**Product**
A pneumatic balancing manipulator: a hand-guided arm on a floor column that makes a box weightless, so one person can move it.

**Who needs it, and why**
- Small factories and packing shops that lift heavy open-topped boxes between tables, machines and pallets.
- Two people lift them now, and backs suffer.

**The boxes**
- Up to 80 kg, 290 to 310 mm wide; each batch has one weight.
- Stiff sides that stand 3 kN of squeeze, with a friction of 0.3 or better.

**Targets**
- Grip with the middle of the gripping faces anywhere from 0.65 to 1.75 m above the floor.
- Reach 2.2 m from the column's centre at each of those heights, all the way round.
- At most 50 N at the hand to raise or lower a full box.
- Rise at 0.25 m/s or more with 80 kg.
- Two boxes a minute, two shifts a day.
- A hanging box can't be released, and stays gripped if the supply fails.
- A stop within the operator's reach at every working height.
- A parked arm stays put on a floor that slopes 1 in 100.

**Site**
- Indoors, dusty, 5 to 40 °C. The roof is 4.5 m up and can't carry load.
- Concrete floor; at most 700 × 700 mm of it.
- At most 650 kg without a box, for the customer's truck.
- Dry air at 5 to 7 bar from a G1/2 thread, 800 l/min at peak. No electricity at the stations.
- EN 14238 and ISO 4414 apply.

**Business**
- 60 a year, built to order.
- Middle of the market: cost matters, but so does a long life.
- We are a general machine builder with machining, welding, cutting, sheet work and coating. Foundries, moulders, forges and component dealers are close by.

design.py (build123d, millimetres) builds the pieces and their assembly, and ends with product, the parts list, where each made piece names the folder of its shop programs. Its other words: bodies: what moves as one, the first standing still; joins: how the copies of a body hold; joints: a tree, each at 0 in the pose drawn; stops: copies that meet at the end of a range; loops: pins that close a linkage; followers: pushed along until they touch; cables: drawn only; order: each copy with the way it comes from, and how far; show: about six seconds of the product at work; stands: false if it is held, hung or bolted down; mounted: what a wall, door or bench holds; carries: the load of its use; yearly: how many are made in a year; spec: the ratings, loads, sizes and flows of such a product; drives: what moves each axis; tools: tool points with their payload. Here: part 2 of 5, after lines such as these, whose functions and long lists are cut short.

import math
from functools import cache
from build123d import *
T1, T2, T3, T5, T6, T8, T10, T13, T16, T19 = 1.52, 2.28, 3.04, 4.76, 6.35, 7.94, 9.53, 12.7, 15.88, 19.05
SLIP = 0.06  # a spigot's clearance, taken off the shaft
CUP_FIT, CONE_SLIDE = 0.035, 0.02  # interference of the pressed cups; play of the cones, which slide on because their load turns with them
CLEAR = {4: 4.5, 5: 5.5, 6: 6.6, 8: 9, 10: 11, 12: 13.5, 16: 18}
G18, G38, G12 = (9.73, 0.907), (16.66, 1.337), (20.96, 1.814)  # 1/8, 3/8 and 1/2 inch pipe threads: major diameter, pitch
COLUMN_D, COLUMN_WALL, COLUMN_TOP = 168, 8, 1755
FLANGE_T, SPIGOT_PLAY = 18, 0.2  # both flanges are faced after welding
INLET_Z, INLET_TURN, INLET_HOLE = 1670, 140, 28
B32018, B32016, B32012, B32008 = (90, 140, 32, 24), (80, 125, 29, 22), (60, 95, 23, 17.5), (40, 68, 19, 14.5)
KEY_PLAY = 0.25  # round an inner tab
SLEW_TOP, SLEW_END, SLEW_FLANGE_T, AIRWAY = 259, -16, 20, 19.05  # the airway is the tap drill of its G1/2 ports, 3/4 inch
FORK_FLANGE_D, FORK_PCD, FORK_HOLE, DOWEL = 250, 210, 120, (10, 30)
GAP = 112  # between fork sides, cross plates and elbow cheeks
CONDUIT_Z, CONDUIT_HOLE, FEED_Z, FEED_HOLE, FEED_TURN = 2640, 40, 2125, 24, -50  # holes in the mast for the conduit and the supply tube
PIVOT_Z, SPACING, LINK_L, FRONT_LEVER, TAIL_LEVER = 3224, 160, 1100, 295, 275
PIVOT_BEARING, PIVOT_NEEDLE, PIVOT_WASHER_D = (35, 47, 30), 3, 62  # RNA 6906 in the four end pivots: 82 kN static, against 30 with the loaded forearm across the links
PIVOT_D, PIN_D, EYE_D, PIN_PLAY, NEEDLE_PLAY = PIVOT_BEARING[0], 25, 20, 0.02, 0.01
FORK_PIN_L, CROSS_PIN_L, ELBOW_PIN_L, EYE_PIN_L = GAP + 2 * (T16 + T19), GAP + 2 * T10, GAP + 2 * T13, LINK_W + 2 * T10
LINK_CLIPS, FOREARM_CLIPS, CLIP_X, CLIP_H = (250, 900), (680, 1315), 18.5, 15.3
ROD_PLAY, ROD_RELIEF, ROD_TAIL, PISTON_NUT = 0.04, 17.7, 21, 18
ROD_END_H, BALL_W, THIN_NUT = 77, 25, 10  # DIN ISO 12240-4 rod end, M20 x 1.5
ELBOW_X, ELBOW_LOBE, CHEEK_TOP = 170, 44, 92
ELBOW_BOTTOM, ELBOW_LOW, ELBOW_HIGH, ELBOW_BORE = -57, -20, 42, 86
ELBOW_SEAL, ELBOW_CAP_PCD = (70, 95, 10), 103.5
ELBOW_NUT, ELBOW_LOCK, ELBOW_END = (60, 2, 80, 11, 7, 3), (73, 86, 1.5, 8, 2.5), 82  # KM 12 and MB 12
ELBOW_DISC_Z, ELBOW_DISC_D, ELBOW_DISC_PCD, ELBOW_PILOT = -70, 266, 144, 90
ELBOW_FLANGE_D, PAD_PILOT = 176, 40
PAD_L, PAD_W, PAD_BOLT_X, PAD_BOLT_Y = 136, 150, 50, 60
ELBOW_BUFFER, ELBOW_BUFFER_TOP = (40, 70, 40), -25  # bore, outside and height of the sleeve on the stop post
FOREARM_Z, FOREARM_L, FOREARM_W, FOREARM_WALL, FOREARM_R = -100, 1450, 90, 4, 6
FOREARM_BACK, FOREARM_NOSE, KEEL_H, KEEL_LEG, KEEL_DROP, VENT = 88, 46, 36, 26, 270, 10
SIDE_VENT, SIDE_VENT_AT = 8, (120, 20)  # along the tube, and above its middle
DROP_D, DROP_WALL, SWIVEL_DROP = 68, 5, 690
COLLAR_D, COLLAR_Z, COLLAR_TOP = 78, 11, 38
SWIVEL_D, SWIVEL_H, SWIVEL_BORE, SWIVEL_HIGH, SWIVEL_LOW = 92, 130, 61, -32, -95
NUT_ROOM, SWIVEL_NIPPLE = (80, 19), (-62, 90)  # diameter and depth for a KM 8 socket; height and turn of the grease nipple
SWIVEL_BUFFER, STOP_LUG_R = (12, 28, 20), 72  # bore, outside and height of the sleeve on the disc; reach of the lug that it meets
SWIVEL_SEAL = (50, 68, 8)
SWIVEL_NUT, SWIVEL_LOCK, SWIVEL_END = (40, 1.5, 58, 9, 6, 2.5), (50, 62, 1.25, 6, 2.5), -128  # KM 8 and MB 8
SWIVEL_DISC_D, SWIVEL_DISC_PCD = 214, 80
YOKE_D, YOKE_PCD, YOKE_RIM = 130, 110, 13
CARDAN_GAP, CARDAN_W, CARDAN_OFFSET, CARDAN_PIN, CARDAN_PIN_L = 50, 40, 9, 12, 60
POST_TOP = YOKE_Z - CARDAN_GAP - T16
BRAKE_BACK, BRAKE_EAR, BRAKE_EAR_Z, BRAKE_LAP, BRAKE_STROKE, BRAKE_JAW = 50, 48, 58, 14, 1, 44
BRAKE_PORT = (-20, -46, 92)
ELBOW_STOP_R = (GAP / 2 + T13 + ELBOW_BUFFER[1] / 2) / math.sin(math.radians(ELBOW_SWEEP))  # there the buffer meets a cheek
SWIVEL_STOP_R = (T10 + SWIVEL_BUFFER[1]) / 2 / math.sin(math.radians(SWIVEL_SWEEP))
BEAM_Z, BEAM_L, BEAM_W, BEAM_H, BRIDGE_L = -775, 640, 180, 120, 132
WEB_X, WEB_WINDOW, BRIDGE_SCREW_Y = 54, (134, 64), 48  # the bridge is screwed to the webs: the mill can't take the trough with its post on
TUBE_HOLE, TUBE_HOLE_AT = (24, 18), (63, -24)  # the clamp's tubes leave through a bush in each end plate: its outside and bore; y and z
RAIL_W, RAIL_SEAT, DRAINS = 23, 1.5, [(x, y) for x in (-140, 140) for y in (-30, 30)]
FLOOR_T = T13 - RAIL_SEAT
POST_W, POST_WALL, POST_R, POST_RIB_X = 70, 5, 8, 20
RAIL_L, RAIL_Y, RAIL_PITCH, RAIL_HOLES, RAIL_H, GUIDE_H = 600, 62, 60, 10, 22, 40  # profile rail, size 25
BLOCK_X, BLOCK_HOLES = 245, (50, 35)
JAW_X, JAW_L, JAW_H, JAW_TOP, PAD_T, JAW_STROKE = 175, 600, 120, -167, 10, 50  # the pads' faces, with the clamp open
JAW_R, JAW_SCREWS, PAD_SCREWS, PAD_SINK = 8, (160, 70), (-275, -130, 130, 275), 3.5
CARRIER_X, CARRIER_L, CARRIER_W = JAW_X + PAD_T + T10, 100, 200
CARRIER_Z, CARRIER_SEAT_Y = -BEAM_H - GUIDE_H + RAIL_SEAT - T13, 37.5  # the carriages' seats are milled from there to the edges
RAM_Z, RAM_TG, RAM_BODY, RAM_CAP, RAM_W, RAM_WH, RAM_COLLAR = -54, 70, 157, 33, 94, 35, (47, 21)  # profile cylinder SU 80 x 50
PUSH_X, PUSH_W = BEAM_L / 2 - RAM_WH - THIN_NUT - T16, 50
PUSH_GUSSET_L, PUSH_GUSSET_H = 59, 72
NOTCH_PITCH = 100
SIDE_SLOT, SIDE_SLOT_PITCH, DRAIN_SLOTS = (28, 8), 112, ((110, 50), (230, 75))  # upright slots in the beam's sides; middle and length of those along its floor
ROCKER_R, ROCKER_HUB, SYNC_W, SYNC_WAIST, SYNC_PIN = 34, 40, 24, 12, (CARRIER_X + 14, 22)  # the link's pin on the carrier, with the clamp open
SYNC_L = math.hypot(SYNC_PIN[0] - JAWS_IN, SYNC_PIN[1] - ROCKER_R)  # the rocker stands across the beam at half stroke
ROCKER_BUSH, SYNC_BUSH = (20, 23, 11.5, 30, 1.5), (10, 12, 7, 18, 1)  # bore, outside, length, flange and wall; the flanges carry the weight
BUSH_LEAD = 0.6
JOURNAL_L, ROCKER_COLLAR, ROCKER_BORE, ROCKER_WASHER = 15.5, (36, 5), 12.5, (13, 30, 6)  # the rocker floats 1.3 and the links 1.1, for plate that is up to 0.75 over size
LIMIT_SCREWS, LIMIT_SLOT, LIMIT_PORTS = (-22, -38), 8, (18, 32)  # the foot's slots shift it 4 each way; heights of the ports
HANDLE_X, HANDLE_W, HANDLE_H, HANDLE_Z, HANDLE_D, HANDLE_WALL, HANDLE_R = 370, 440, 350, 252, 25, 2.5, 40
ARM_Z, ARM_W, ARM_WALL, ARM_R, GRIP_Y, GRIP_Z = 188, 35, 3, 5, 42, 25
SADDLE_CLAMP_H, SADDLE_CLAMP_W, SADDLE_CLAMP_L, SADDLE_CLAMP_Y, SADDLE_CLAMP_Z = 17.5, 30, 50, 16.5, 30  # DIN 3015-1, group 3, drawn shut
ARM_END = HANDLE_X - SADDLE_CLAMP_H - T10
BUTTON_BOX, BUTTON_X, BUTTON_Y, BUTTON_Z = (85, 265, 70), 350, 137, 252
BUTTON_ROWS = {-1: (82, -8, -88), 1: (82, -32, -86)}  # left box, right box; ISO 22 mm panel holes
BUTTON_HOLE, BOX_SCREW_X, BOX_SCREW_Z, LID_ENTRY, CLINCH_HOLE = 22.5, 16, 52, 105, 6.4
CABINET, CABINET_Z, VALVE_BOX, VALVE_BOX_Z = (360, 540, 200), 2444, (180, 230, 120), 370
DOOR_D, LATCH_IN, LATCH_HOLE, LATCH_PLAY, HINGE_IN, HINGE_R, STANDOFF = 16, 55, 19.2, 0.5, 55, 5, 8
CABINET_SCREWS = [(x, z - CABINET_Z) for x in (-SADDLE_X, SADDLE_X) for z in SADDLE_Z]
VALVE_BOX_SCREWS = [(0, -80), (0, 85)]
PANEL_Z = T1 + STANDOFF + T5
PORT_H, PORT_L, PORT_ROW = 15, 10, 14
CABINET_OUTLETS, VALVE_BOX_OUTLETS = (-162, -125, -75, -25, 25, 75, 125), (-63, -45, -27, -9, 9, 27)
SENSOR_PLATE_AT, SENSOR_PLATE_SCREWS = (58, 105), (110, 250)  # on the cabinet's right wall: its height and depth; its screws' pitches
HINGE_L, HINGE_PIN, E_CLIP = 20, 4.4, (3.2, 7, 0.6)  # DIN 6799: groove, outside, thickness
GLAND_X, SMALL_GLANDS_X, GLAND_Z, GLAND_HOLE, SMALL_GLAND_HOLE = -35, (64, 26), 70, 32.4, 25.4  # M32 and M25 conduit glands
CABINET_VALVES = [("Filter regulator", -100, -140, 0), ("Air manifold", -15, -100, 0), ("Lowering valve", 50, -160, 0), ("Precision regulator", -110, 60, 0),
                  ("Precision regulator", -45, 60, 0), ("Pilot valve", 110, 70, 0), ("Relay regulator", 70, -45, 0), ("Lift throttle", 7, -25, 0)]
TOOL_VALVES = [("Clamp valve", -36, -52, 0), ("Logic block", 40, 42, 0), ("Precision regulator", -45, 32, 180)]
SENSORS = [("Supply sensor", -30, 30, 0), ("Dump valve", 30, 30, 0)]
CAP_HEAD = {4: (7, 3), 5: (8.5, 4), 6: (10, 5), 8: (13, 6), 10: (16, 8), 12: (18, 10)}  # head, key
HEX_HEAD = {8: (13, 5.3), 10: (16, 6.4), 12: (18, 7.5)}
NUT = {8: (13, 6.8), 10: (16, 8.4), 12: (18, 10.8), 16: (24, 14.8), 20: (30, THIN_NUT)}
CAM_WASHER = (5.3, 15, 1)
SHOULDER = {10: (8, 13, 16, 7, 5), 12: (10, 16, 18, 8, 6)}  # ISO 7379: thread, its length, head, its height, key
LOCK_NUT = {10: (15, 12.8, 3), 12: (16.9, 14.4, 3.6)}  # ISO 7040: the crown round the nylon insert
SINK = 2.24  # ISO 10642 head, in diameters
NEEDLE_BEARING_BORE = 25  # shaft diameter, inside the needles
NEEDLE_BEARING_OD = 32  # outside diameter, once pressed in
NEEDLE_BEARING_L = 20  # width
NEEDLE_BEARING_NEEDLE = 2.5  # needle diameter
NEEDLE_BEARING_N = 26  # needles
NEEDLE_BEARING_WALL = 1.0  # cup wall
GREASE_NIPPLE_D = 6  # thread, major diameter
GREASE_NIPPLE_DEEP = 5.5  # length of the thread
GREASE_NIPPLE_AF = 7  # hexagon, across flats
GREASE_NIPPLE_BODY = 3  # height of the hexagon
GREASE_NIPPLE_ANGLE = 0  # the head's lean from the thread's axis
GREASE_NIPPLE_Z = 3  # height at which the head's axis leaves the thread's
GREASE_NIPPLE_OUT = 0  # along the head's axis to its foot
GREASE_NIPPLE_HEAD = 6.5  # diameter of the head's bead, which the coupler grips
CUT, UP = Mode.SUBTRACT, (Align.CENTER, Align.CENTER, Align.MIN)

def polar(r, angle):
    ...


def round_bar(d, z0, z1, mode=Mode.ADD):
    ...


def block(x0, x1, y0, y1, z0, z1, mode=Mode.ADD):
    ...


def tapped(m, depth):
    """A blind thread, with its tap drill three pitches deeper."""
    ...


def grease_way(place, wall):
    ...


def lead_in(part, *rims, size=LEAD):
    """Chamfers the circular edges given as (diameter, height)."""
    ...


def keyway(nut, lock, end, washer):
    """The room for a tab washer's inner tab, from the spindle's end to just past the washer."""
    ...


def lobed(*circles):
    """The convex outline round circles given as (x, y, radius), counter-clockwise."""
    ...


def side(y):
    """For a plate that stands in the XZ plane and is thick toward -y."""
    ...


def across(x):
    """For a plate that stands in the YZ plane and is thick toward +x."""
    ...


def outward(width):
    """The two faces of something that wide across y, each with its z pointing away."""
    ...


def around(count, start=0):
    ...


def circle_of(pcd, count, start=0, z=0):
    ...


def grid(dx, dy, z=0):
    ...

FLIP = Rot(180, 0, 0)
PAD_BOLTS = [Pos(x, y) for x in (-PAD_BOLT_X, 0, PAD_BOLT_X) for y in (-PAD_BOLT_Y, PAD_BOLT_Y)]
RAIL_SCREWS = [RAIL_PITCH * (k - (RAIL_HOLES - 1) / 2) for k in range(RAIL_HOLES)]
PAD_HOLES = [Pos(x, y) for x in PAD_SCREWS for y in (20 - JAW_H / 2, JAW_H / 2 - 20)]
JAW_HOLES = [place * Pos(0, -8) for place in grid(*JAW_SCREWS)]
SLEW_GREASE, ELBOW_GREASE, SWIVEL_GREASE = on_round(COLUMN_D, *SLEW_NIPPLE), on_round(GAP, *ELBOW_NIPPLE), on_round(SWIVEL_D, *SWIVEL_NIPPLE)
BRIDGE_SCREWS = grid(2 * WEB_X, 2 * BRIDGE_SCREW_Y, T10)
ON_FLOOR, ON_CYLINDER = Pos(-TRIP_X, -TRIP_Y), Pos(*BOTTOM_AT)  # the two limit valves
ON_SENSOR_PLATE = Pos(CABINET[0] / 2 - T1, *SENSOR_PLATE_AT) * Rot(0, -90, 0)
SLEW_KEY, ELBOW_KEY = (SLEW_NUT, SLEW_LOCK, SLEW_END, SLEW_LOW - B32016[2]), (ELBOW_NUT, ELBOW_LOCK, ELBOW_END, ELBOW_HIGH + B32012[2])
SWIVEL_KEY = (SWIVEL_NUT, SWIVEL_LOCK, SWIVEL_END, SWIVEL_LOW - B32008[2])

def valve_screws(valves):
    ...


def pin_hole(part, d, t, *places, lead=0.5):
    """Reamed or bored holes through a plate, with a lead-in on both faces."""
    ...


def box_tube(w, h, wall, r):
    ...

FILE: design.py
# ---------------------------------------------------------------- A3, elbow

def make_elbow_cheek():
    front, r = ELBOW_X + GAP / 2, ELBOW_LOBE
    with BuildPart() as cheek:
        with BuildSketch() as outline:
            with BuildLine():
                shoulder = Vector(0, SPACING) + Vector(polar(r, 30))
                knee = shoulder + Vector(polar((shoulder.Y - CHEEK_TOP) / math.sin(math.radians(60)), -60))
                Polyline((0, -r), (front, -r), (front, CHEEK_TOP), knee, shoulder)
                CenterArc((0, SPACING), r, 30, 150)
                Line((-r, SPACING), (-r, 0))
                CenterArc((0, 0), r, 180, 90)
            make_face()
            fillet(outline.vertices().sort_by_distance(knee)[0], 70)
        extrude(amount=T13)
        pin_hole(cheek, PIVOT_D, T13, (0, 0), (0, SPACING))
    return cheek.part


def make_elbow_front():
    with BuildPart() as plate:
        with BuildSketch():
            with Locations((0, (CHEEK_TOP - ELBOW_LOBE) / 2)):
                RectangleRounded(ELBOW_PIN_L, CHEEK_TOP + ELBOW_LOBE, 2)
        extrude(amount=T13)
        with Locations(*[(x, ELBOW_DISC_Z + T8 / 2 + BRAKE_EAR_Z) for x in (-BRAKE_EAR, BRAKE_EAR)]):
            Hole(8 / 2)
    return plate.part


def make_elbow_housing():
    seat = B32012[1] - CUP_FIT
    with BuildPart() as housing:
        round_bar(GAP, ELBOW_BOTTOM, CHEEK_TOP)
        Hole(ELBOW_BORE / 2)
        round_bar(seat, ELBOW_BOTTOM, ELBOW_LOW, CUT)  # cup seats
        round_bar(seat, ELBOW_HIGH, CHEEK_TOP, CUT)
        lead_in(housing, (seat, ELBOW_BOTTOM), (seat, CHEEK_TOP), (GAP, ELBOW_BOTTOM), size=0.5)
        grease_way(ELBOW_GREASE, (GAP - ELBOW_BORE) / 2)
        with Locations(*circle_of(ELBOW_CAP_PCD, 4, 45, CHEEK_TOP)):
            tapped(4, 10)
    return housing.part


def make_elbow_cap():
    with BuildPart() as cap:
        round_bar(GAP + 4, 0, T3)
        with PolarLocations(ELBOW_CAP_PCD / 2, 4, 45):
            Hole(CLEAR[4] / 2)
    return cap.part


def make_elbow_spindle():
    under, neck, seat = FOREARM_Z + T13, ELBOW_LOW - B32012[2], ELBOW_KEY[3] - 6
    slot = keyway(*ELBOW_KEY)
    with BuildPart() as spindle:
        round_bar(PAD_PILOT - SLIP, under - 6, under)
        round_bar(ELBOW_FLANGE_D, under, ELBOW_DISC_Z)
        round_bar(ELBOW_PILOT - SLIP, ELBOW_DISC_Z, ELBOW_DISC_Z + 7)
        round_bar(ELBOW_SEAL[0], ELBOW_DISC_Z + 7, neck)
        round_bar(B32012[0] - CONE_SLIDE, neck, seat)
        round_bar(B32012[0] - 3, seat, seat + 5)  # thread relief, inside the cone
        round_bar(ELBOW_NUT[0], seat + 5, ELBOW_END)
        lead_in(spindle, (PAD_PILOT - SLIP, under - 6), (ELBOW_FLANGE_D, under), (ELBOW_FLANGE_D, ELBOW_DISC_Z), (ELBOW_PILOT - SLIP, ELBOW_DISC_Z + 7), (ELBOW_SEAL[0], neck))
        lead_in(spindle, (ELBOW_NUT[0], ELBOW_END), size=1.5)
        with Locations(*PAD_BOLTS):
            Hole(10 / 2)
        with Locations(*circle_of(ELBOW_DISC_PCD, 2, 15), *circle_of(ELBOW_DISC_PCD, 2, -15)):
            Hole(6 / 2)
        add(slot, mode=CUT)
    return spindle.part


def make_elbow_disc():
    with BuildPart() as disc:
        round_bar(ELBOW_DISC_D, 0, T8)
        Hole(ELBOW_PILOT / 2 + 0.15)
        with Locations(*circle_of(ELBOW_DISC_PCD, 2, 15, T8), *circle_of(ELBOW_DISC_PCD, 2, -15, T8)):
            CounterSinkHole(CLEAR[6] / 2, 6 * SINK / 2, counter_sink_angle=90)
    return disc.part


# ---------------------------------------------------------------- forearm and drop tube

def make_forearm_tube():
    section = across(-FOREARM_BACK) * box_tube(FOREARM_W, FOREARM_W, FOREARM_WALL, FOREARM_R)
    with BuildPart() as tube:
        extrude(section, FOREARM_BACK + FOREARM_L + FOREARM_NOSE)
        with Locations(*[Pos(x, 0, CLIP_X) * side(-FOREARM_W / 2) for x in FOREARM_CLIPS]):
            Hole(4 / 2, 2 * FOREARM_WALL)
        with Locations(Pos(FOREARM_L, 0, -FOREARM_W / 2) * FLIP):
            Hole(VENT / 2, 2 * FOREARM_WALL)  # vents the drop tube
        with Locations(Pos(SIDE_VENT_AT[0], 0, SIDE_VENT_AT[1]) * outward(FOREARM_W)[1]):
            Hole(SIDE_VENT / 2, 2 * FOREARM_WALL)
        with Locations((ELBOW_STOP_R, 0)):
            Hole(ELBOW_BUFFER[0] / 2)  # the stop post is welded into both walls
    return tube.part


def make_stop_post():
    top = ELBOW_BUFFER_TOP - FOREARM_Z + FOREARM_W
    with BuildPart() as post:
        round_bar(ELBOW_BUFFER[0] - 0.2, 0, top)
        lead_in(post, (ELBOW_BUFFER[0] - 0.2, 0), (ELBOW_BUFFER[0] - 0.2, top))
    return post.part


def make_forearm_cap():
    with BuildPart() as cap:
        with BuildSketch():
            RectangleRounded(FOREARM_W - 2, FOREARM_W - 2, FOREARM_R)
        extrude(amount=T3)
    return cap.part


def make_forearm_pad():
    with BuildPart() as pad:
        with BuildSketch():
            RectangleRounded(PAD_L, PAD_W, 14)
            Circle(PAD_PILOT / 2 + 0.15, mode=CUT)
            with Locations(*PAD_BOLTS):
                Circle(CLEAR[10] / 2, mode=CUT)
        extrude(amount=T13)
    return pad.part


def make_pad_rib():
    root, tip = FOREARM_W / 2, PAD_W / 2 - 2
    with BuildPart() as rib:
        with BuildSketch():
            Polygon((root, 0), (root, -72), (root + 4, -72), (tip, -6), (tip, 0), align=None)
        extrude(amount=T8)
    return rib.part


def make_keel():
    end = FOREARM_L - DROP_D / 2
    with BuildPart() as keel:
        with BuildSketch() as outline:
            Polygon((-32, 0), (-32, -4), (20, -KEEL_H), (end - KEEL_LEG, -KEEL_H), (end - KEEL_LEG, 22 - KEEL_DROP), (end - 4, -KEEL_DROP), (end, -KEEL_DROP), (end, -6), (end - 6, 0), align=None)
            fillet(outline.vertices().sort_by_distance((end - KEEL_LEG, -KEEL_H, 0))[0], 70)
        extrude(amount=T10)
    return keel.part


def make_drop_tube():
    with BuildPart() as tube:
        round_bar(DROP_D, 0, SWIVEL_DROP - FOREARM_W - COLLAR_TOP)
        Hole(DROP_D / 2 - DROP_WALL)
    return tube.part


# ---------------------------------------------------------------- A4, tool swivel and cardan

def make_swivel_spindle():
    pilot, neck, seat = DROP_D - 2 * DROP_WALL - 0.5, SWIVEL_HIGH + B32008[2], SWIVEL_KEY[3] + 5
    slot = keyway(*SWIVEL_KEY)
    with BuildPart() as spindle:
        round_bar(pilot, COLLAR_TOP, COLLAR_TOP + 15)
        round_bar(COLLAR_D, COLLAR_Z, COLLAR_TOP)
        round_bar(SWIVEL_SEAL[0], neck, COLLAR_Z)
        round_bar(B32008[0] - CONE_SLIDE, seat, neck)
        round_bar(B32008[0] - 2.3, seat - 4, seat)  # thread relief, inside the cone
        round_bar(SWIVEL_NUT[0], SWIVEL_END, seat - 4)
        lead_in(spindle, (pilot, COLLAR_TOP + 15), (COLLAR_D, COLLAR_Z), (COLLAR_D, COLLAR_TOP), (SWIVEL_SEAL[0], neck))
        lead_in(spindle, (SWIVEL_NUT[0], SWIVEL_END), size=1.2)
        add(slot, mode=CUT)
    return spindle.part


def make_stop_lug():
    with BuildPart() as lug:
        with BuildSketch():
            Polygon((COLLAR_D / 2, COLLAR_Z + 1), (STOP_LUG_R, COLLAR_Z + 1), (STOP_LUG_R, COLLAR_TOP - 9), (STOP_LUG_R - 8, COLLAR_TOP - 1), (COLLAR_D / 2, COLLAR_TOP - 1), align=None)
        extrude(amount=T10)
    return lug.part


def make_swivel_housing():
    seat = B32008[1] - CUP_FIT
    with BuildPart() as housing:
        round_bar(SWIVEL_D, -SWIVEL_H, 0)
        round_bar(YOKE_D, -SWIVEL_H, YOKE_RIM - SWIVEL_H)
        Hole(SWIVEL_BORE / 2)
        round_bar(seat, SWIVEL_HIGH, 0, CUT)  # cup seats
        round_bar(seat, -SWIVEL_H, SWIVEL_LOW, CUT)
        round_bar(NUT_ROOM[0], -SWIVEL_H, NUT_ROOM[1] - SWIVEL_H, CUT)
        lead_in(housing, (seat, 0), (seat, NUT_ROOM[1] - SWIVEL_H), (SWIVEL_D, 0), (YOKE_D, YOKE_RIM - SWIVEL_H), (YOKE_D, -SWIVEL_H))
        grease_way(SWIVEL_GREASE, (SWIVEL_D - SWIVEL_BORE) / 2)
        with PolarLocations(SWIVEL_DISC_PCD / 2, 6):
            tapped(5, 12)
        with Locations(*circle_of(YOKE_PCD, 4, 0, YOKE_RIM - SWIVEL_H)):
            Hole(8 / 2, YOKE_RIM)
        with Locations(*circle_of(YOKE_PCD, 4, 45, YOKE_RIM - SWIVEL_H)):
            Hole(CLEAR[8] / 2, YOKE_RIM)
    return housing.part


def make_swivel_disc():
    with BuildPart() as disc:
        round_bar(SWIVEL_DISC_D, 0, T8)
        Hole(SWIVEL_SEAL[0] / 2 + 2)
        with Locations(*circle_of(SWIVEL_DISC_PCD, 6, z=T8)):
            CounterSinkHole(CLEAR[5] / 2, 5 * SINK / 2, counter_sink_angle=90)
        with Locations((SWIVEL_STOP_R, 0)):
            Hole(10 / 2)
    return disc.part


def make_yoke_plate():
    with BuildPart() as plate:
        round_bar(YOKE_D, 0, T13)
        with PolarLocations(YOKE_PCD / 2, 4):
            Hole(CLEAR[8] / 2)
        with PolarLocations(YOKE_PCD / 2, 4, 45):
            Hole(8 / 2)  # levelling screws
    return plate.part


def make_cardan_lug():
    reach = CARDAN_GAP / 2 + CARDAN_OFFSET
    with BuildPart() as lug:
        with BuildSketch():
            Circle(14)
            Rectangle(28, reach, align=(Align.CENTER, Align.MIN))
        extrude(amount=T10)
        pin_hole(lug, CARDAN_PIN + 0.1, T10, (0, 0))
    return lug.part


def make_cardan_block():
    with BuildPart() as cube:
        Box(CARDAN_W, CARDAN_W, CARDAN_W)
        with Locations(Pos(0, 0, -CARDAN_OFFSET) * side(0), Pos(0, 0, CARDAN_OFFSET) * across(0)):
            Hole((CARDAN_PIN + 0.1) / 2)
        chamfer(cube.edges().filter_by(GeomType.CIRCLE), 0.5)
    return cube.part


def make_post_flange():
    with BuildPart() as flange:
        round_bar(YOKE_D, 0, T16)
        Hole(7)  # vents the post
    return flange.part


# ---------------------------------------------------------------- clamp

def make_post():
    section = box_tube(POST_W, POST_W, POST_WALL, POST_R)
    with BuildPart() as post:
        extrude(section, POST_TOP - BEAM_Z - T10)
        with Locations(*[Pos(x, 0, VALVE_BOX_Z + y - T10) * side(-POST_W / 2) for x, y in VALVE_BOX_SCREWS]):
            Hole(5 / 2, 2 * POST_WALL)
    return post.part


def make_post_rib():
    root, tip = POST_W / 2, BEAM_W / 2 - 6
    with BuildPart() as rib:
        with BuildSketch():
            Polygon((root + 6, 0), (tip, 0), (tip, 8), (root + 8, 120), (root, 120), (root, 6), align=None)
        extrude(amount=T8)
    return rib.part


def make_beam_bridge():
    with BuildPart() as bridge:
        with BuildSketch():
            RectangleRounded(BRIDGE_L, BEAM_W - 6, 4)
        extrude(amount=T10)
        with Locations(*BRIDGE_SCREWS):
            CounterSinkHole(CLEAR[8] / 2, 8 * SINK / 2, counter_sink_angle=90)
    return bridge.part


def make_beam_side():
    with BuildPart() as plate:
        with BuildSketch():
            Rectangle(BEAM_L - 2 * T13, BEAM_H, align=(Align.CENTER, Align.MAX))
            with GridLocations(NOTCH_PITCH, 0, 2, 1), Locations((0, -BEAM_H)):
                Rectangle(12, 16, mode=CUT)  # weld notches
            with Locations((0, RAM_Z)), GridLocations(SIDE_SLOT_PITCH, 0, 4, 1):
                SlotOverall(*SIDE_SLOT, rotation=90, mode=CUT)  # the inner two are plug-welded to the webs
            for x, length in DRAIN_SLOTS:
                with Locations((0, FLOOR_T - BEAM_H + SIDE_SLOT[1] / 2 + 1)), GridLocations(2 * x, 0, 2, 1):
                    SlotOverall(length, SIDE_SLOT[1], mode=CUT)
        extrude(amount=T10)
    return plate.part


def make_beam_end():
    with BuildPart() as plate:
        with BuildSketch():
            with Locations((0, -BEAM_H / 2)):
                RectangleRounded(BEAM_W, BEAM_H, 3)
            with Locations((0, RAM_Z)):
                Circle(RAM_COLLAR[0] / 2 + 0.15, mode=CUT)  # centring collar and screws of an SU 80 cylinder
                with GridLocations(RAM_TG, RAM_TG, 2, 2):
                    Circle(CLEAR[10] / 2, mode=CUT)
            with Locations(TUBE_HOLE_AT):
                Circle(TUBE_HOLE[0] / 2, mode=CUT)
        extrude(amount=T13)
    return plate.part


def make_beam_web():
    with BuildPart() as web:
        with BuildSketch():
            Rectangle(BEAM_W - 2 * T10, BEAM_H - FLOOR_T, align=(Align.CENTER, Align.MAX))
            with Locations((0, RAM_Z)):
                RectangleRounded(*WEB_WINDOW, 15, mode=CUT)
        extrude(amount=T19)
        with Locations(*[Location((y, 0, T19 / 2), (-90, 0, 0)) for y in (-BRIDGE_SCREW_Y, BRIDGE_SCREW_Y)]):
            Hole(8 / 2, -RAM_Z)
    return web.part


def make_beam_floor():
    with BuildPart() as floor:
        with BuildSketch():
            Rectangle(BEAM_L - 2 * T13, BEAM_W - 2 * T10)
            with GridLocations(2 * PUSH_X + T16 - JAW_STROKE, 0, 2, 1):
                RectangleRounded(JAW_STROKE + T16 + 40, PUSH_W + 10, 5, mode=CUT)  # the push lugs' way
            with GridLocations(2 * (PUSH_X - JAW_STROKE - 20), 0, 2, 1):
                SlotOverall(48, T10 + 5, mode=CUT)  # and their gussets'
            with Locations(*DRAINS):
                Circle(CLEAR[8] / 2, mode=CUT)
        extrude(amount=T13)
        for turn in around(2):
            with Locations(turn):
                block(-BEAM_L / 2, BEAM_L / 2, RAIL_Y - RAIL_W / 2 - SLIP, BEAM_W / 2, 0, RAIL_SEAT, CUT)  # rail seats, with an edge to line them up
        with Locations(*[(x, y) for x in RAIL_SCREWS for y in (-RAIL_Y, RAIL_Y)]):
            Hole(6 / 2)
        round_bar(ROCKER_COLLAR[0], 0, RAIL_SEAT, CUT)  # the seat of the rocker's pin
        Hole(12 / 2)
        with Locations(*[ON_FLOOR * Pos(x, 0, T13) for x in LIMIT_SCREWS]):
            Hole(4 / 2)
    return floor.part


def make_carrier():
    with BuildPart() as plate:
        with BuildSketch():
            with Locations((CARRIER_X + CARRIER_L / 2, 0)):
                RectangleRounded(CARRIER_L, CARRIER_W, 3)
        extrude(amount=T13)
        for y in (-CARRIER_W / 2, CARRIER_SEAT_Y):
            block(CARRIER_X, CARRIER_X + CARRIER_L, y, y + CARRIER_W / 2 - CARRIER_SEAT_Y, T13 - RAIL_SEAT, T13, CUT)  # both seats in one set-up, after all welding
        with GridLocations(0, 2 * RAIL_Y, 1, 2), Locations((BLOCK_X, 0)), GridLocations(*BLOCK_HOLES, 2, 2):
            Hole(CLEAR[6] / 2)
        with Locations(SYNC_PIN):
            Hole(CLEAR[8] / 2)  # under the link's screw
    return plate.part


def make_push_lug():
    with BuildPart() as lug:
        with BuildSketch():
            Circle(PUSH_W / 2)
            Rectangle(PUSH_W, RAM_Z - CARRIER_Z - T13, align=(Align.CENTER, Align.MAX))
            Circle(11, mode=CUT)  # the rod finds its place before the nuts are tightened
        extrude(amount=T16)
    return lug.part


def make_push_gusset():
    """It backs the push lug up to its nut, and leaves it 41 MPa of bending at full grip."""
    with BuildPart() as gusset:
        with BuildSketch():
            Polygon((0, 6), (0, PUSH_GUSSET_H), (-8, PUSH_GUSSET_H), (-PUSH_GUSSET_L, 6), (-PUSH_GUSSET_L, 0), (-6, 0), align=None)
        extrude(amount=T10)
    return gusset.part


def make_jaw_rocker():
    outline = lobed((0, -ROCKER_R, SYNC_W / 2), (0, 0, ROCKER_HUB / 2), (0, ROCKER_R, SYNC_W / 2), (0, 0, ROCKER_HUB / 2))
    with BuildPart() as rocker:
        extrude(outline, T13)
        pin_hole(rocker, ROCKER_BUSH[1], T13, (0, 0), lead=ROCKER_BUSH[4])
        with GridLocations(0, 2 * ROCKER_R, 1, 2):
            Hole(8 / 2)
    return rocker.part


def make_rocker_pin():
    collar, high = ROCKER_COLLAR[0] - SPIGOT_PLAY, ROCKER_COLLAR[1]
    journal, end = ROCKER_BUSH[0] - ROD_PLAY, high + JOURNAL_L
    with BuildPart() as pin:
        round_bar(collar, 0, high)
        round_bar(journal, high, end)
        Hole(ROCKER_BORE / 2)
        lead_in(pin, (collar, 0), (collar, high), (journal, end), size=0.3)
    return pin.part


def make_jaw_link():
    with BuildPart() as link:
        with BuildSketch() as outline:
            with Locations((0, 0), (SYNC_L, 0)):
                Circle(SYNC_W / 2)
            Rectangle(SYNC_L, SYNC_WAIST, align=(Align.MIN, Align.CENTER))  # slim, to pass the rocker's washer
            fillet(outline.vertices().filter_by(lambda v: abs(v.Y) > 1), SYNC_WAIST)
        extrude(amount=T8)
        pin_hole(link, SYNC_BUSH[1], T8, (0, 0), (SYNC_L, 0), lead=SYNC_BUSH[4])
    return link.part


def make_link_block():
    with BuildPart() as pad:
        with BuildSketch():
            RectangleRounded(SYNC_W, SYNC_W, 3)
        extrude(amount=T10)
        Hole(8 / 2)
    return pad.part


def make_jaw_bracket():
    with BuildPart() as plate:
        with BuildSketch():
            with Locations((0, -JAW_H / 2)):
                Rectangle(CARRIER_W, CARRIER_Z - JAW_TOP + JAW_H, align=(Align.CENTER, Align.MIN))
        extrude(amount=T13)
        with Locations(*JAW_HOLES):
            Hole(8 / 2)
    return plate.part


def make_jaw_gusset():
    with BuildPart() as gusset:
        with BuildSketch():
            Polygon((0, -8), (0, -104), (8, -104), (CARRIER_L - 16, -8), (CARRIER_L - 16, 0), (8, 0), align=None)
        extrude(amount=T8)
    return gusset.part


def make_jaw_plate():
    with BuildPart() as plate:
        with BuildSketch():
            RectangleRounded(JAW_L, JAW_H, JAW_R)
        extrude(amount=T10)
        with Locations(*[Pos(0, 0, T10) * place for place in JAW_HOLES]):
            CounterSinkHole(CLEAR[8] / 2, 8 * SINK / 2, counter_sink_angle=90)
        with Locations(*PAD_HOLES):
            Hole(6 / 2)
    return plate.part


def make_jaw_pad():
    with BuildPart() as pad:
        with BuildSketch():
            RectangleRounded(JAW_L, JAW_H, JAW_R)
        extrude(amount=PAD_T)
        with Locations(*[Pos(0, 0, PAD_T) * place for place in PAD_HOLES]):
            CounterSinkHole(CLEAR[6] / 2, round(6 * SINK / 2 + PAD_SINK, 2), counter_sink_angle=90)  # the heads lie below the gripping face
    return pad.part


# ---------------------------------------------------------------- handle

def make_handle_half():
    with BuildPart() as half:
        with BuildLine() as path:
            FilletPolyline((0, -HANDLE_H / 2), (HANDLE_W / 2, -HANDLE_H / 2), (HANDLE_W / 2, HANDLE_H / 2), (0, HANDLE_H / 2), radius=HANDLE_R)
        with BuildSketch(Plane(origin=(0, -HANDLE_H / 2, 0), z_dir=(1, 0, 0))):
            Circle(HANDLE_D / 2)
            Circle(HANDLE_D / 2 - HANDLE_WALL, mode=CUT)
        sweep(path=path.line)
    return half.part


def make_handle_bar():
    with BuildPart() as bar:
        with BuildSketch(Plane.YZ):
            Circle(HANDLE_D / 2)
            Circle(HANDLE_D / 2 - HANDLE_WALL, mode=CUT)
        extrude(amount=HANDLE_H / 2 - 6, both=True)
        with Locations(*[Pos(x, 0) * side(0) for x in (-HANDLE_H / 2, HANDLE_H / 2)]):
            Hole(HANDLE_D / 2)  # coped to the loop
    return bar.part


def make_handle_key():
    """On the back of the bar, between its clamps: it bears on the arm's head, so that the loop neither turns nor slips."""
    with BuildPart() as key:
        with BuildSketch():
            RectangleRounded(SADDLE_CLAMP_L, 2 * SADDLE_CLAMP_Z - SADDLE_CLAMP_W - 2, 3)
        extrude(amount=T5)
    return key.part


def make_handle_arm():
    section = box_tube(ARM_W, ARM_W, ARM_WALL, ARM_R)
    with BuildPart() as arm:
        extrude(section, ARM_END - POST_W / 2 - T10)
    return arm.part


def grip_plate(hole):
    with BuildPart() as plate:
        with BuildSketch():
            RectangleRounded(2 * GRIP_Y + 24, 2 * GRIP_Z + 26, 5)
        extrude(amount=T10)
        with GridLocations(2 * GRIP_Y, 2 * GRIP_Z, 2, 2):
            Hole(hole / 2)
    return plate.part


def make_arm_plate():
    return grip_plate(CLEAR[8])


def make_back_plate():
    return grip_plate(8)


def make_arm_head():
    with BuildPart() as plate:
        with BuildSketch():
            RectangleRounded(SADDLE_CLAMP_L + 6, 2 * SADDLE_CLAMP_Z + SADDLE_CLAMP_W + 4, 4)
            Circle(5, mode=CUT)  # vents the arm
        extrude(amount=T10)
        with GridLocations(2 * SADDLE_CLAMP_Y, 2 * SADDLE_CLAMP_Z, 2, 2):
            Hole(6 / 2)
    return plate.part


def make_box_tab():
    """Its origin lies between the box's two screws; x points to the operator, y to the loop's side."""
    tube = (HANDLE_X - BUTTON_X + BOX_SCREW_Z, HANDLE_W / 2 - BUTTON_Y)
    with BuildPart() as tab:
        with BuildSketch():
            Polygon((-10, -26), (10, -26), (10, 16), (tube[0] + 5, tube[1] - 7), (tube[0] - 7, tube[1] + 5), (-10, 28), align=None)
            with Locations(tube):
                Circle(HANDLE_D / 2, mode=CUT)
            with GridLocations(0, 2 * BOX_SCREW_X, 1, 2):
                Circle(CLEAR[5] / 2, mode=CUT)
        extrude(amount=T5)
    return tab.part


# ---------------------------------------------------------------- folded enclosures

def tray(w, h, depth, t, walls=(0, 90, 180, 270)):
    """Sheet on z = 0 with walls folded up at a radius of one thickness; walls: the ways that they face."""
    edge = 2 * t if len(walls) == 4 else 0
    with BuildPart() as sheet:
        block(edge - w / 2, w / 2 - edge, 2 * t - h / 2, h / 2 - 2 * t, 0, t)
        for turn in walls:
            out, run = (w / 2, h / 2) if turn % 180 == 0 else (h / 2, w / 2)
            with BuildSketch(Plane(Rot(0, 0, turn) * Pos(out - 2 * t, 0, 2 * t) * side(0))):
                Circle(2 * t)
                Circle(t, mode=CUT)
                Rectangle(2 * t, 2 * t, align=(Align.MIN, Align.MAX), mode=Mode.INTERSECT)
            extrude(amount=run - edge, both=True)
            with Locations(Rot(0, 0, turn)):
                run -= (t + 0.2) * bool(edge)
                block(out - t, out, -run, run, 2 * t, depth)
    return sheet.part


def in_wall(y, *spots):
    """Places on the top or bottom wall of a tray, from (x, z)."""
    return [Location((x, y, z), (-90 if y > 0 else 90, 0, 0)) for x, z in spots]


def make_cabinet():
    w, h, depth = CABINET
    shell = tray(w, h, depth - DOOR_D, T1)
    with BuildPart() as box:
        add(shell)
        with Locations(*CABINET_SCREWS):
            Hole(CLEAR[8] / 2)
        with Locations((0, CONDUIT_Z - CABINET_Z)):
            Hole(GLAND_HOLE / 2)
        with Locations(*in_wall(-h / 2, *[(x, PANEL_Z + PORT_H) for x in CABINET_OUTLETS])):
            Hole(18 / 2, 2 * T1)
        with Locations(*[ON_SENSOR_PLATE * place * FLIP for place in grid(*SENSOR_PLATE_SCREWS, -T1)]):
            Hole(CLEAR[5] / 2, 2 * T1)
    return box.part


def make_valve_box():
    w, h, depth = VALVE_BOX
    shell = tray(w, h, depth - DOOR_D, T1)
    with BuildPart() as box:
        add(shell)
        with Locations(*VALVE_BOX_SCREWS):
            Hole(CLEAR[5] / 2)
        with Locations(*in_wall(-h / 2, *[(x, PANEL_Z + PORT_H) for x in VALVE_BOX_OUTLETS])):
            Hole(12 / 2, 2 * T1)
        with Locations(*in_wall(-h / 2, (GLAND_X, GLAND_Z))):
            Hole(GLAND_HOLE / 2, 2 * T1)
        with Locations(*in_wall(-h / 2, *[(x, GLAND_Z) for x in SMALL_GLANDS_X])):
            Hole(SMALL_GLAND_HOLE / 2, 2 * T1)
    return box.part


def door(size):
    shell = tray(size[0], size[1], DOOR_D, T1)
    with BuildPart() as leaf:
        add(shell)
        with Locations((size[0] / 2 - LATCH_IN, 0)):
            Hole(LATCH_HOLE / 2)
    return leaf.part


def make_cabinet_door():
    return door(CABINET)


def make_valve_box_door():
    return door(VALVE_BOX)


def make_keeper():
    with BuildPart() as keeper:
        block(-20, 0, -11, 11, 0, T3)
    return keeper.part

def make_latch_cam():
    outline = lobed((0, 0, 9), (LATCH_IN - 13, 0, 7))
    with BuildPart() as cam:
        extrude(outline, T3)
        Box(8.2, 8.2, 2 * T3, mode=CUT)
    return cam.part


def valve_panel(w, low, high, screws, m, valves):
    with BuildPart() as panel:
        with BuildSketch():
            with Locations((0, (low + high) / 2)):
                RectangleRounded(w, high - low, 5)
            with Locations((w / 2, 0)):
                RectangleRounded(40, 26, 3, mode=CUT)  # passes the door's keeper
            with Locations(*screws):
                Circle(CLEAR[m] / 2, mode=CUT)
        extrude(amount=T5)
        with Locations(*valve_screws(valves)):
            Hole(4 / 2)
    return panel.part


def make_cabinet_panel():
    return valve_panel(CABINET[0] - 40, -245, 120, CABINET_SCREWS, 8, CABINET_VALVES)


def make_valve_panel():
    return valve_panel(VALVE_BOX[0] - 12, -92, 98, VALVE_BOX_SCREWS, 5, TOOL_VALVES)


def make_sensor_plate():
    with BuildPart() as plate:
        with BuildSketch():
            RectangleRounded(SENSOR_PLATE_SCREWS[0] + 20, SENSOR_PLATE_SCREWS[1] + 20, 5)
            with Locations((0, -55)):
                RectangleRounded(90, 110, 10, mode=CUT)
        extrude(amount=T6)
        with Locations(*grid(*SENSOR_PLATE_SCREWS)):
            Hole(5 / 2)
        with Locations(*valve_screws(SENSORS)):
            Hole(4 / 2)
    return plate.part


def button_box(hand):
    w, h, depth = BUTTON_BOX
    shell = tray(w, h, depth, T1)
    with BuildPart() as box:
        add(shell)
        with Locations(*[(0, y) for y in BUTTON_ROWS[hand]]):
            Hole(BUTTON_HOLE / 2, 2 * T1)
        with Locations(*[place for y in (-h / 2, h / 2) for place in in_wall(y, (-BOX_SCREW_X, BOX_SCREW_Z), (BOX_SCREW_X, BOX_SCREW_Z))]):
            Hole(CLEAR[5] / 2, 2 * T1)
    return box.part


def make_left_button_box():
    return button_box(-1)


def make_right_button_box():
    return button_box(1)


LID = (BUTTON_BOX[0] - 2 * T1 - 1, BUTTON_BOX[1] - 2 * T1, 28)
LID_NUTS = [place for y in (-LID[1] / 2, LID[1] / 2) for place in in_wall(y, *[(x, BUTTON_BOX[2] - BOX_SCREW_Z) for x in (-BOX_SCREW_X, BOX_SCREW_X)])]


def make_button_box_lid():
    shell = tray(*LID, T2, walls=(90, 270))
    with BuildPart() as lid:
        add(shell)
        with Locations((0, LID_ENTRY)):
            Hole(SMALL_GLAND_HOLE / 2)
        with Locations(*LID_NUTS):
            Hole(CLINCH_HOLE / 2, 2 * T2)
    return lid.part


# ---------------------------------------------------------------- bought: fasteners

def hexagon(flats, z0, z1, mode=Mode.ADD):
    extrude(Pos(0, 0, z0) * Face(Wire.make_polygon([polar(flats / math.sqrt(3), 60 * k) for k in range(6)])), z1 - z0, mode=mode)


@cache
def make_cap_screw(m, length):
    head, key = CAP_HEAD[m]
    with BuildPart() as screw:
        round_bar(m, -length, 0)
        round_bar(head, 0, m)
        lead_in(screw, (m, -length), (head, m), size=m / 12)
        hexagon(key, 0.45 * m, m, CUT)
    return screw.part


@cache
def make_sunk_screw(m, length):
    with BuildPart() as screw:
        round_bar(m, -length, 0)
        Cone(m / 2, m * SINK / 2, m * (SINK - 1) / 2, align=(Align.CENTER, Align.CENTER, Align.MAX))
        hexagon({5: 3, 6: 4, 8: 5}[m], -0.4 * m, 0, CUT)
    return screw.part


@cache
def make_button_screw(m, length):
    with BuildPart() as screw:
        round_bar(m, -length, 0)
        round_bar({4: 7.6, 5: 9.5, 6: 10.5, 8: 14}[m], 0, 0.55 * m)
        fillet(screw.edges().group_by(Axis.Z)[-1], 0.45 * m)
        hexagon({4: 2.5, 5: 3, 6: 4, 8: 5}[m], 0.15 * m, m, CUT)
    return screw.part


@cache
def make_bolt(m, length):
    with BuildPart() as bolt:
        round_bar(m, -length, 0)
        lead_in(bolt, (m, -length), size=0.6)
        hexagon(HEX_HEAD[m][0], 0, HEX_HEAD[m][1])
    return bolt.part


@cache
def make_nut(m, height=None):
    with BuildPart() as nut:
        hexagon(NUT[m][0], 0, height or NUT[m][1])
        Hole(m / 2)
    return nut.part


@cache
def make_lock_nut(m):
    root, tip, crown = LOCK_NUT[m]
    with BuildPart() as nut:
        hexagon(NUT[m][0], 0, NUT[m][1])
        with Locations((0, 0, NUT[m][1])):
            Cone(root / 2, tip / 2, crown, align=UP)  # holds the nylon insert
        Hole(m / 2)
    return nut.part


@cache
def make_shoulder_screw(d, length):
    """The shoulder's end is z = 0."""
    m, thread_l, head, head_h, key = SHOULDER[d]
    with BuildPart() as screw:
        round_bar(m, -thread_l, 0)
        round_bar(d - PIN_PLAY, 0, length)
        round_bar(head, length, length + head_h)
        lead_in(screw, (m, -thread_l), (head, length + head_h), size=0.6)
        hexagon(key, length + 0.4 * head_h, length + head_h, CUT)
    return screw.part


def make_e_clip():
    groove, outside, t = E_CLIP
    with BuildPart() as clip:
        round_bar(outside, 0, t)
        Hole(groove / 2)
        block(0, outside, -0.42 * groove, 0.42 * groove, 0, t, CUT)
    return clip.part


def make_grease_nipple_nipple():
    lean = math.radians(GREASE_NIPPLE_ANGLE)
    along = (math.sin(lean), 0, math.cos(lean))
    with BuildPart() as nipple:
        Cylinder(GREASE_NIPPLE_D / 2, GREASE_NIPPLE_DEEP, align=(Align.CENTER, Align.CENTER, Align.MAX))
        chamfer(nipple.edges().group_by(Axis.Z)[0], 0.6)
        with BuildSketch():
            RegularPolygon(GREASE_NIPPLE_AF / 2, 6, major_radius=False, rotation=30)  # a flat faces +x
        extrude(amount=GREASE_NIPPLE_BODY)
        with BuildSketch(Plane(origin=(0, 0, GREASE_NIPPLE_Z), x_dir=(along[2], 0, -along[0]), z_dir=(0, -1, 0))):  # half the head
            f = GREASE_NIPPLE_OUT
            Polygon((0, 0), (3, 0), (3, f), (2.45, f + 1.4), (2.45, f + 2.8), (GREASE_NIPPLE_HEAD / 2, f + 3.8), (GREASE_NIPPLE_HEAD / 2, f + 4.9), (1.6, f + 7.5), (0, f + 7.5), align=None)
        revolve(axis=Axis((0, 0, GREASE_NIPPLE_Z), along))
        with Locations(Plane(origin=(0, 0, GREASE_NIPPLE_Z), x_dir=(along[2], 0, -along[0]), z_dir=along).offset(GREASE_NIPPLE_OUT + 7.5)):
            Cylinder(1, 1, mode=Mode.SUBTRACT)
            with Locations((0, 0, -0.9)):
                Sphere(0.9)  # the ball that closes it
        with Locations((0, 0, -GREASE_NIPPLE_DEEP)):
            Cylinder(1.25, GREASE_NIPPLE_DEEP + GREASE_NIPPLE_Z, align=(Align.CENTER, Align.CENTER, Align.MIN), mode=Mode.SUBTRACT)
    return nipple.part


def make_clinch_nut():
    with BuildPart() as nut:
        round_bar(8.7, 0, 2)
        round_bar(CLINCH_HOLE, -0.9, 0)
        Hole(5 / 2)
    return nut.part


def make_cam_washer():
    with BuildPart() as washer:
        round_bar(CAM_WASHER[1], 0, CAM_WASHER[2])
        fillet(washer.edges().filter_by(GeomType.CIRCLE).sort_by(Axis.Z)[-1], 0.2)
        Hole(CAM_WASHER[0] / 2)
    return washer.part


@cache
def make_ring(bore, outside, height):
    """A washer, spacer, bush or wear band."""
    with BuildPart() as ring:
        round_bar(outside, 0, height)
        Hole(bore / 2)
    return ring.part


@cache
def make_flanged_bush(bore, outside, length, flange, wall):
    """The flange seats on z = 0, and the body goes down."""
    with BuildPart() as bush:
        round_bar(outside, wall - length, wall)
        chamfer(bush.edges().filter_by(GeomType.CIRCLE).sort_by(Axis.Z)[0], BUSH_LEAD, BUSH_LEAD * math.tan(math.radians(20)), reference=bush.faces().filter_by(GeomType.CYLINDER)[0])
        round_bar(flange, 0, wall)
        Hole(bore / 2)
        fillet(bush.edges().filter_by(GeomType.CIRCLE).group_by(Axis.Z)[-1].sort_by(SortBy.RADIUS)[0], 0.9 * wall)  # the bend
        with Locations((0, -flange / 2, 0)):
            Box(0.1 + 0.008 * outside, flange, 3 * length, mode=CUT)  # the joint
    return bush.part


def make_dowel():
    d, length = DOWEL
    with BuildPart() as dowel:
        round_bar(d, 0, length)
        lead_in(dowel, (d, 0), (d, length), size=1)
    return dowel.part


@cache
def make_stud(d, length):
    with BuildPart() as stud:
        round_bar(d, -length, 0)
        lead_in(stud, (d, 0), (d, -length), size=0.6)
    return stud.part


@cache
def make_ring_nut(d, outside, height):
    with BuildPart() as nut:
        round_bar(outside, 0, height)
        Hole(d / 2)
        with PolarLocations(outside / 2, 4):
            Box((outside - d) / 4, outside / 12, 2 * height, mode=CUT)
    return nut.part


# ---------------------------------------------------------------- bought: bearings and seals

def make_bearing_nut(d, pitch, outside, height, slot_w, slot_depth):
    with BuildPart() as nut:
        round_bar(outside, 0, height)
        Hole(d / 2)
        with PolarLocations(outside / 2, 4):
            Box(2 * slot_depth, slot_w, 2 * height, mode=CUT)
    return nut.part


def make_tab_washer(nut, lock):
    """As locked, with one outer tab bent into a slot of the nut; the other tabs are drawn flat"""
    (d, _, outside, _, slot_w, slot_depth), (ring, over, t, tab_w, tab_depth) = nut, lock
    root, half, tabs = outside / 2 - slot_depth + KEY_PLAY, slot_w / 2 - 0.5, 17 if d > 45 else 13
    with BuildPart() as washer:
        round_bar(ring, 0, t)
        Hole(d / 2 + 0.1)
        block(d / 2 - tab_depth, d / 2 + 1, -tab_w / 2, tab_w / 2, 0, t)
        with Locations(*around(tabs)[1:]):
            block(ring / 2 - 1, over / 2, -half, half, 0, t)
        block(ring / 2 - 1, root + t, -half, half, 0, t)
        block(root, root + t, -half, half, 0, t + over / 2 - root - 1)
    return washer.part


def raceway(size, z):
    bore, outside = size[:2]
    return outside / 2 - 0.18 * (outside - bore) + z * math.tan(math.radians(14))


@cache
def make_bearing_cup(size):
    with BuildPart() as cup:
        round_bar(size[1], 0, size[3])
        lead_in(cup, (size[1], 0), size=1)
        Cone(raceway(size, 0), raceway(size, size[3]), size[3], align=UP, mode=CUT)
    return cup.part


@cache
def make_bearing_cone(size):
    """The inner ring, with its rollers and cage as one band."""
    bore, outside, width, cup = size
    r, rib = bore / 2, (outside - bore) / 2
    with BuildPart() as cone:
        with BuildSketch(Plane.XZ):
            Polygon((r, 0), (r + 0.28 * rib, 0), (r + 0.28 * rib, 2), (raceway(size, 2) - 0.04, 2), (raceway(size, cup) - 0.04, cup), (r + 0.55 * rib, width - 3),
                    (r + 0.55 * rib, width), (r + 1, width), (r, width - 1), align=None)
        revolve(axis=Axis.Z)
    return cone.part


def make_needle_bearing_cup():
    with BuildPart() as cup:
        Cylinder(NEEDLE_BEARING_OD / 2, NEEDLE_BEARING_L)
        fillet(cup.edges().filter_by(GeomType.CIRCLE), 0.8 * NEEDLE_BEARING_WALL)  # drawn and rolled over
        Cylinder(NEEDLE_BEARING_OD / 2 - NEEDLE_BEARING_WALL, NEEDLE_BEARING_L - 2 * NEEDLE_BEARING_WALL, mode=Mode.SUBTRACT)
        Cylinder(NEEDLE_BEARING_BORE / 2 + 0.2 * NEEDLE_BEARING_NEEDLE, NEEDLE_BEARING_L, mode=Mode.SUBTRACT)  # the lips keep the cage in
    return Pos(0, 0, NEEDLE_BEARING_L / 2) * cup.part


def make_needle_bearing_needles():
    middle, room = (NEEDLE_BEARING_BORE + NEEDLE_BEARING_NEEDLE) / 2, NEEDLE_BEARING_L - 2 * NEEDLE_BEARING_WALL
    with BuildPart() as needles:
        Cylinder(middle + 0.25 * NEEDLE_BEARING_NEEDLE, room - 0.2)  # the cage
        Cylinder(middle - 0.2 * NEEDLE_BEARING_NEEDLE, room, mode=Mode.SUBTRACT)
        with PolarLocations(middle, NEEDLE_BEARING_N):
            Cylinder(NEEDLE_BEARING_NEEDLE / 2 - 0.01, room - 0.4 * NEEDLE_BEARING_NEEDLE - 0.6)
    return Pos(0, 0, NEEDLE_BEARING_L / 2) * needles.part


def make_pivot_bearing():
    """The machined outer ring, with a rib at each end."""
    shaft, outside, width = PIVOT_BEARING
    with BuildPart() as ring:
        round_bar(outside, 0, width)
        Hole(shaft / 2 + PIVOT_NEEDLE / 3)
        round_bar(shaft + 2 * PIVOT_NEEDLE, 2, width - 2, CUT)
        lead_in(ring, (outside, 0), (outside, width), size=0.3)
    return ring.part


def make_pivot_needles():
    shaft, _, width = PIVOT_BEARING
    with BuildPart() as needles:
        round_bar(shaft + 1.5 * PIVOT_NEEDLE, 2.1, width - 2.1)  # the cage
        Hole(shaft / 2 + 0.3 * PIVOT_NEEDLE)
        with PolarLocations((shaft + PIVOT_NEEDLE) / 2, 26):
            round_bar(PIVOT_NEEDLE - 0.02, 3, width - 3)
    return needles.part


@cache
def make_lip_seal(shaft, seat, width):
    r, h = shaft / 2, (seat - shaft) / 2
    with BuildPart() as seal:
        with BuildSketch(Plane.XZ):
            Polygon(*[(r + a * h, b * width) for a, b in ((0.2, 0), (0.93, 0), (1, 0.1), (1, 0.9), (0.93, 1), (0.72, 1), (0.72, 0.3), (0.34, 0.3), (0.34, 0.95), (0.2, 0.95), (0, 0.72), (0.18, 0.3))], align=None)
        revolve(axis=Axis.Z)
    return seal.part


@cache
def make_u_cup(inner, outer, width, inner_lip, outer_lip):
    """Its lips point along z, and stand a little beyond the faces that they seal."""
    r, h = inner / 2, (outer - inner) / 2
    with BuildPart() as seal:
        with BuildSketch(Plane.XZ):
            Polygon(*[(r + a * h, b * width) for a, b in ((0.02, 0), (0.98, 0), (0.98, 0.5), (1 + outer_lip / h, 0.9), (0.85, 1), (0.58, 0.5), (0.42, 0.5), (0.15, 1), (-inner_lip / h, 0.9), (0.02, 0.5))], align=None)
        revolve(axis=Axis.Z)
    return seal.part


@cache
def make_o_ring(bore, cord):
    with BuildPart() as ring:
        Torus((bore + cord) / 2, cord / 2)
    return ring.part


def make_rod_end():
    with BuildPart() as body:
        Cylinder(23, 18, rotation=(90, 0, 0))
        fillet(body.edges().filter_by(GeomType.CIRCLE), 2.7)
        round_bar(27.5, -ROD_END_H, -20)
        hexagon(30, -ROD_END_H, 10 - ROD_END_H)
        round_bar(20, -ROD_END_H, 33 - ROD_END_H, CUT)
        Sphere(17.5, mode=CUT)
    return body.part


def make_rod_end_ball():
    with BuildPart() as ball:
        Sphere(17.47)
        Box(40, BALL_W, 40, mode=Mode.INTERSECT)
        Cylinder(EYE_D / 2, BALL_W, rotation=(90, 0, 0), mode=CUT)
    return ball.part


def rail_section(play):
    w, n, h = RAIL_W / 2 + play, 8.3 + play, RAIL_H + play
    half = [(w, 0), (w, 10), (n, 12.8), (n, 15), (w, 17.6), (w, h - 1), (w - 1, h)]
    return across(0) * Face(Wire.make_polygon(half + [(-x, y) for x, y in half[::-1]]))


def make_rail():
    with BuildPart() as rail:
        extrude(rail_section(0), RAIL_L / 2, both=True)
        with Locations(*[(x, 0, RAIL_H) for x in RAIL_SCREWS]):
            CounterBoreHole(3.5, 5.5, 9)
    return rail.part


def make_carriage():
    with BuildPart() as carriage:
        block(-39.3, 39.3, -24, 24, 5.5, GUIDE_H)
        block(-52.3, 52.3, -23.3, 23.3, 5.5, GUIDE_H - 1.7)
        extrude(rail_section(0.1), 60, both=True, mode=CUT)
        with Locations(*grid(*BLOCK_HOLES, GUIDE_H)):
            Hole(3, 8)
    return carriage.part


# ---------------------------------------------------------------- bought: air units

def make_clamp_cylinder():
    with BuildPart() as body:
        with BuildSketch(Plane.XY.offset(-RAM_CAP), Plane.XY.offset(-RAM_BODY)):
            RectangleRounded(RAM_W, RAM_W, 9)
        extrude(amount=RAM_CAP)
        with BuildSketch(Plane.XY.offset(RAM_CAP - RAM_BODY)):
            RectangleRounded(RAM_W - 3, RAM_W - 3, 11)
            with PolarLocations(RAM_W / 2 - 1.5, 4), GridLocations(0, 30, 1, 2):
                Rectangle(6, 5.2, mode=CUT)  # sensor slots
        extrude(amount=RAM_BODY - 2 * RAM_CAP)
        round_bar(RAM_COLLAR[0], 0, RAM_COLLAR[1])
        round_bar(80, RAM_CAP - RAM_BODY, -RAM_CAP, CUT)
        round_bar(25.2, -RAM_CAP, RAM_COLLAR[1], CUT)
        round_bar(8, -RAM_BODY, 2 - RAM_BODY, CUT)  # the dimple in its cap
        for z in (0, -RAM_BODY):
            with Locations(*grid(RAM_TG, RAM_TG, z)):
                Cylinder(5, 32, mode=CUT)
        with Locations(*[Location((0, RAM_W / 2, z), (-90, 0, 0)) for z in (-RAM_CAP / 2, RAM_CAP / 2 - RAM_BODY)]):
            Hole(G38[0] / 2, 10)
    return body.part


def make_clamp_rod():
    with BuildPart() as rod:
        round_bar(79.8, RAM_CAP - RAM_BODY, -RAM_CAP - JAW_STROKE)
        round_bar(25, RAM_CAP - RAM_BODY, RAM_WH)
        round_bar(20, RAM_WH, RAM_WH + 40)
        lead_in(rod, (20, RAM_WH + 40), size=1)
    return rod.part


def make_brake():
    jaw = BRAKE_JAW / 2
    with BuildPart() as body:
        block(-16, 40, -jaw, jaw, -22, -6)  # fixed jaw
        block(-13, 13, 2 - jaw, jaw - 2, -6, -T8 / 2 - BRAKE_STROKE / 2)  # its pad; the jaws float to close on both faces, and are drawn fixed
        block(20, 40, -jaw, jaw, -22, 38)
        with Locations(Pos(0, 0, -14) * across(40)):
            round_bar(12, 0, 5)  # the pads' adjusting screw, with its knurled lock nut
            round_bar(6, 5, 18)
            round_bar(14, 18, 22)
        with BuildSketch(Plane.XY.offset(38), Plane.XY.offset(103)):
            RectangleRounded(82, 82, 10)
        extrude(amount=12)
        round_bar(72, 50, 103)
        with Locations(*grid(62, 62)):
            round_bar(11, 50, 118)
        block(-BRAKE_BACK, 10 - BRAKE_BACK, -BRAKE_EAR - 10, BRAKE_EAR + 10, BRAKE_EAR_Z - 20, BRAKE_EAR_Z + 12)
        with Locations(Pos(BRAKE_PORT) * side(0)):
            round_bar(13, -22, 0)  # push-in port
            round_bar(6, -8, 0, CUT)
        round_bar(63, 50, 100, CUT)
        round_bar(20.2, 38, 50, CUT)
        with Locations(*[Pos(0, y, BRAKE_EAR_Z) * across(10 - BRAKE_BACK) for y in (-BRAKE_EAR, BRAKE_EAR)]):
            Hole(CLEAR[8] / 2, 10)
    return body.part


def make_brake_piston():
    with BuildPart() as piston:
        block(-13, 13, -20, 20, T8 / 2 + BRAKE_STROKE, 18)  # shoe and pad
        round_bar(20, 18, 60)
        round_bar(62.8, 60, 72)
        round_bar(40, 72, 100)  # its disc springs, drawn as one; the duct that takes the port's air under the piston is left off
    return piston.part


def make_rotary_union():
    with BuildPart() as housing:
        round_bar(48, -90, -14)
        round_bar(26.2, -50, -14, CUT)
        round_bar(32.2, -44, -36, CUT)
        round_bar(14, -76, -50, CUT)
        with Locations(Pos(0, 0, INLET_Z - COLUMN_TOP - SLEW_END) * across(24)):
            Hole(G12[0] / 2, 14)
            Hole(7, 24)
    return housing.part
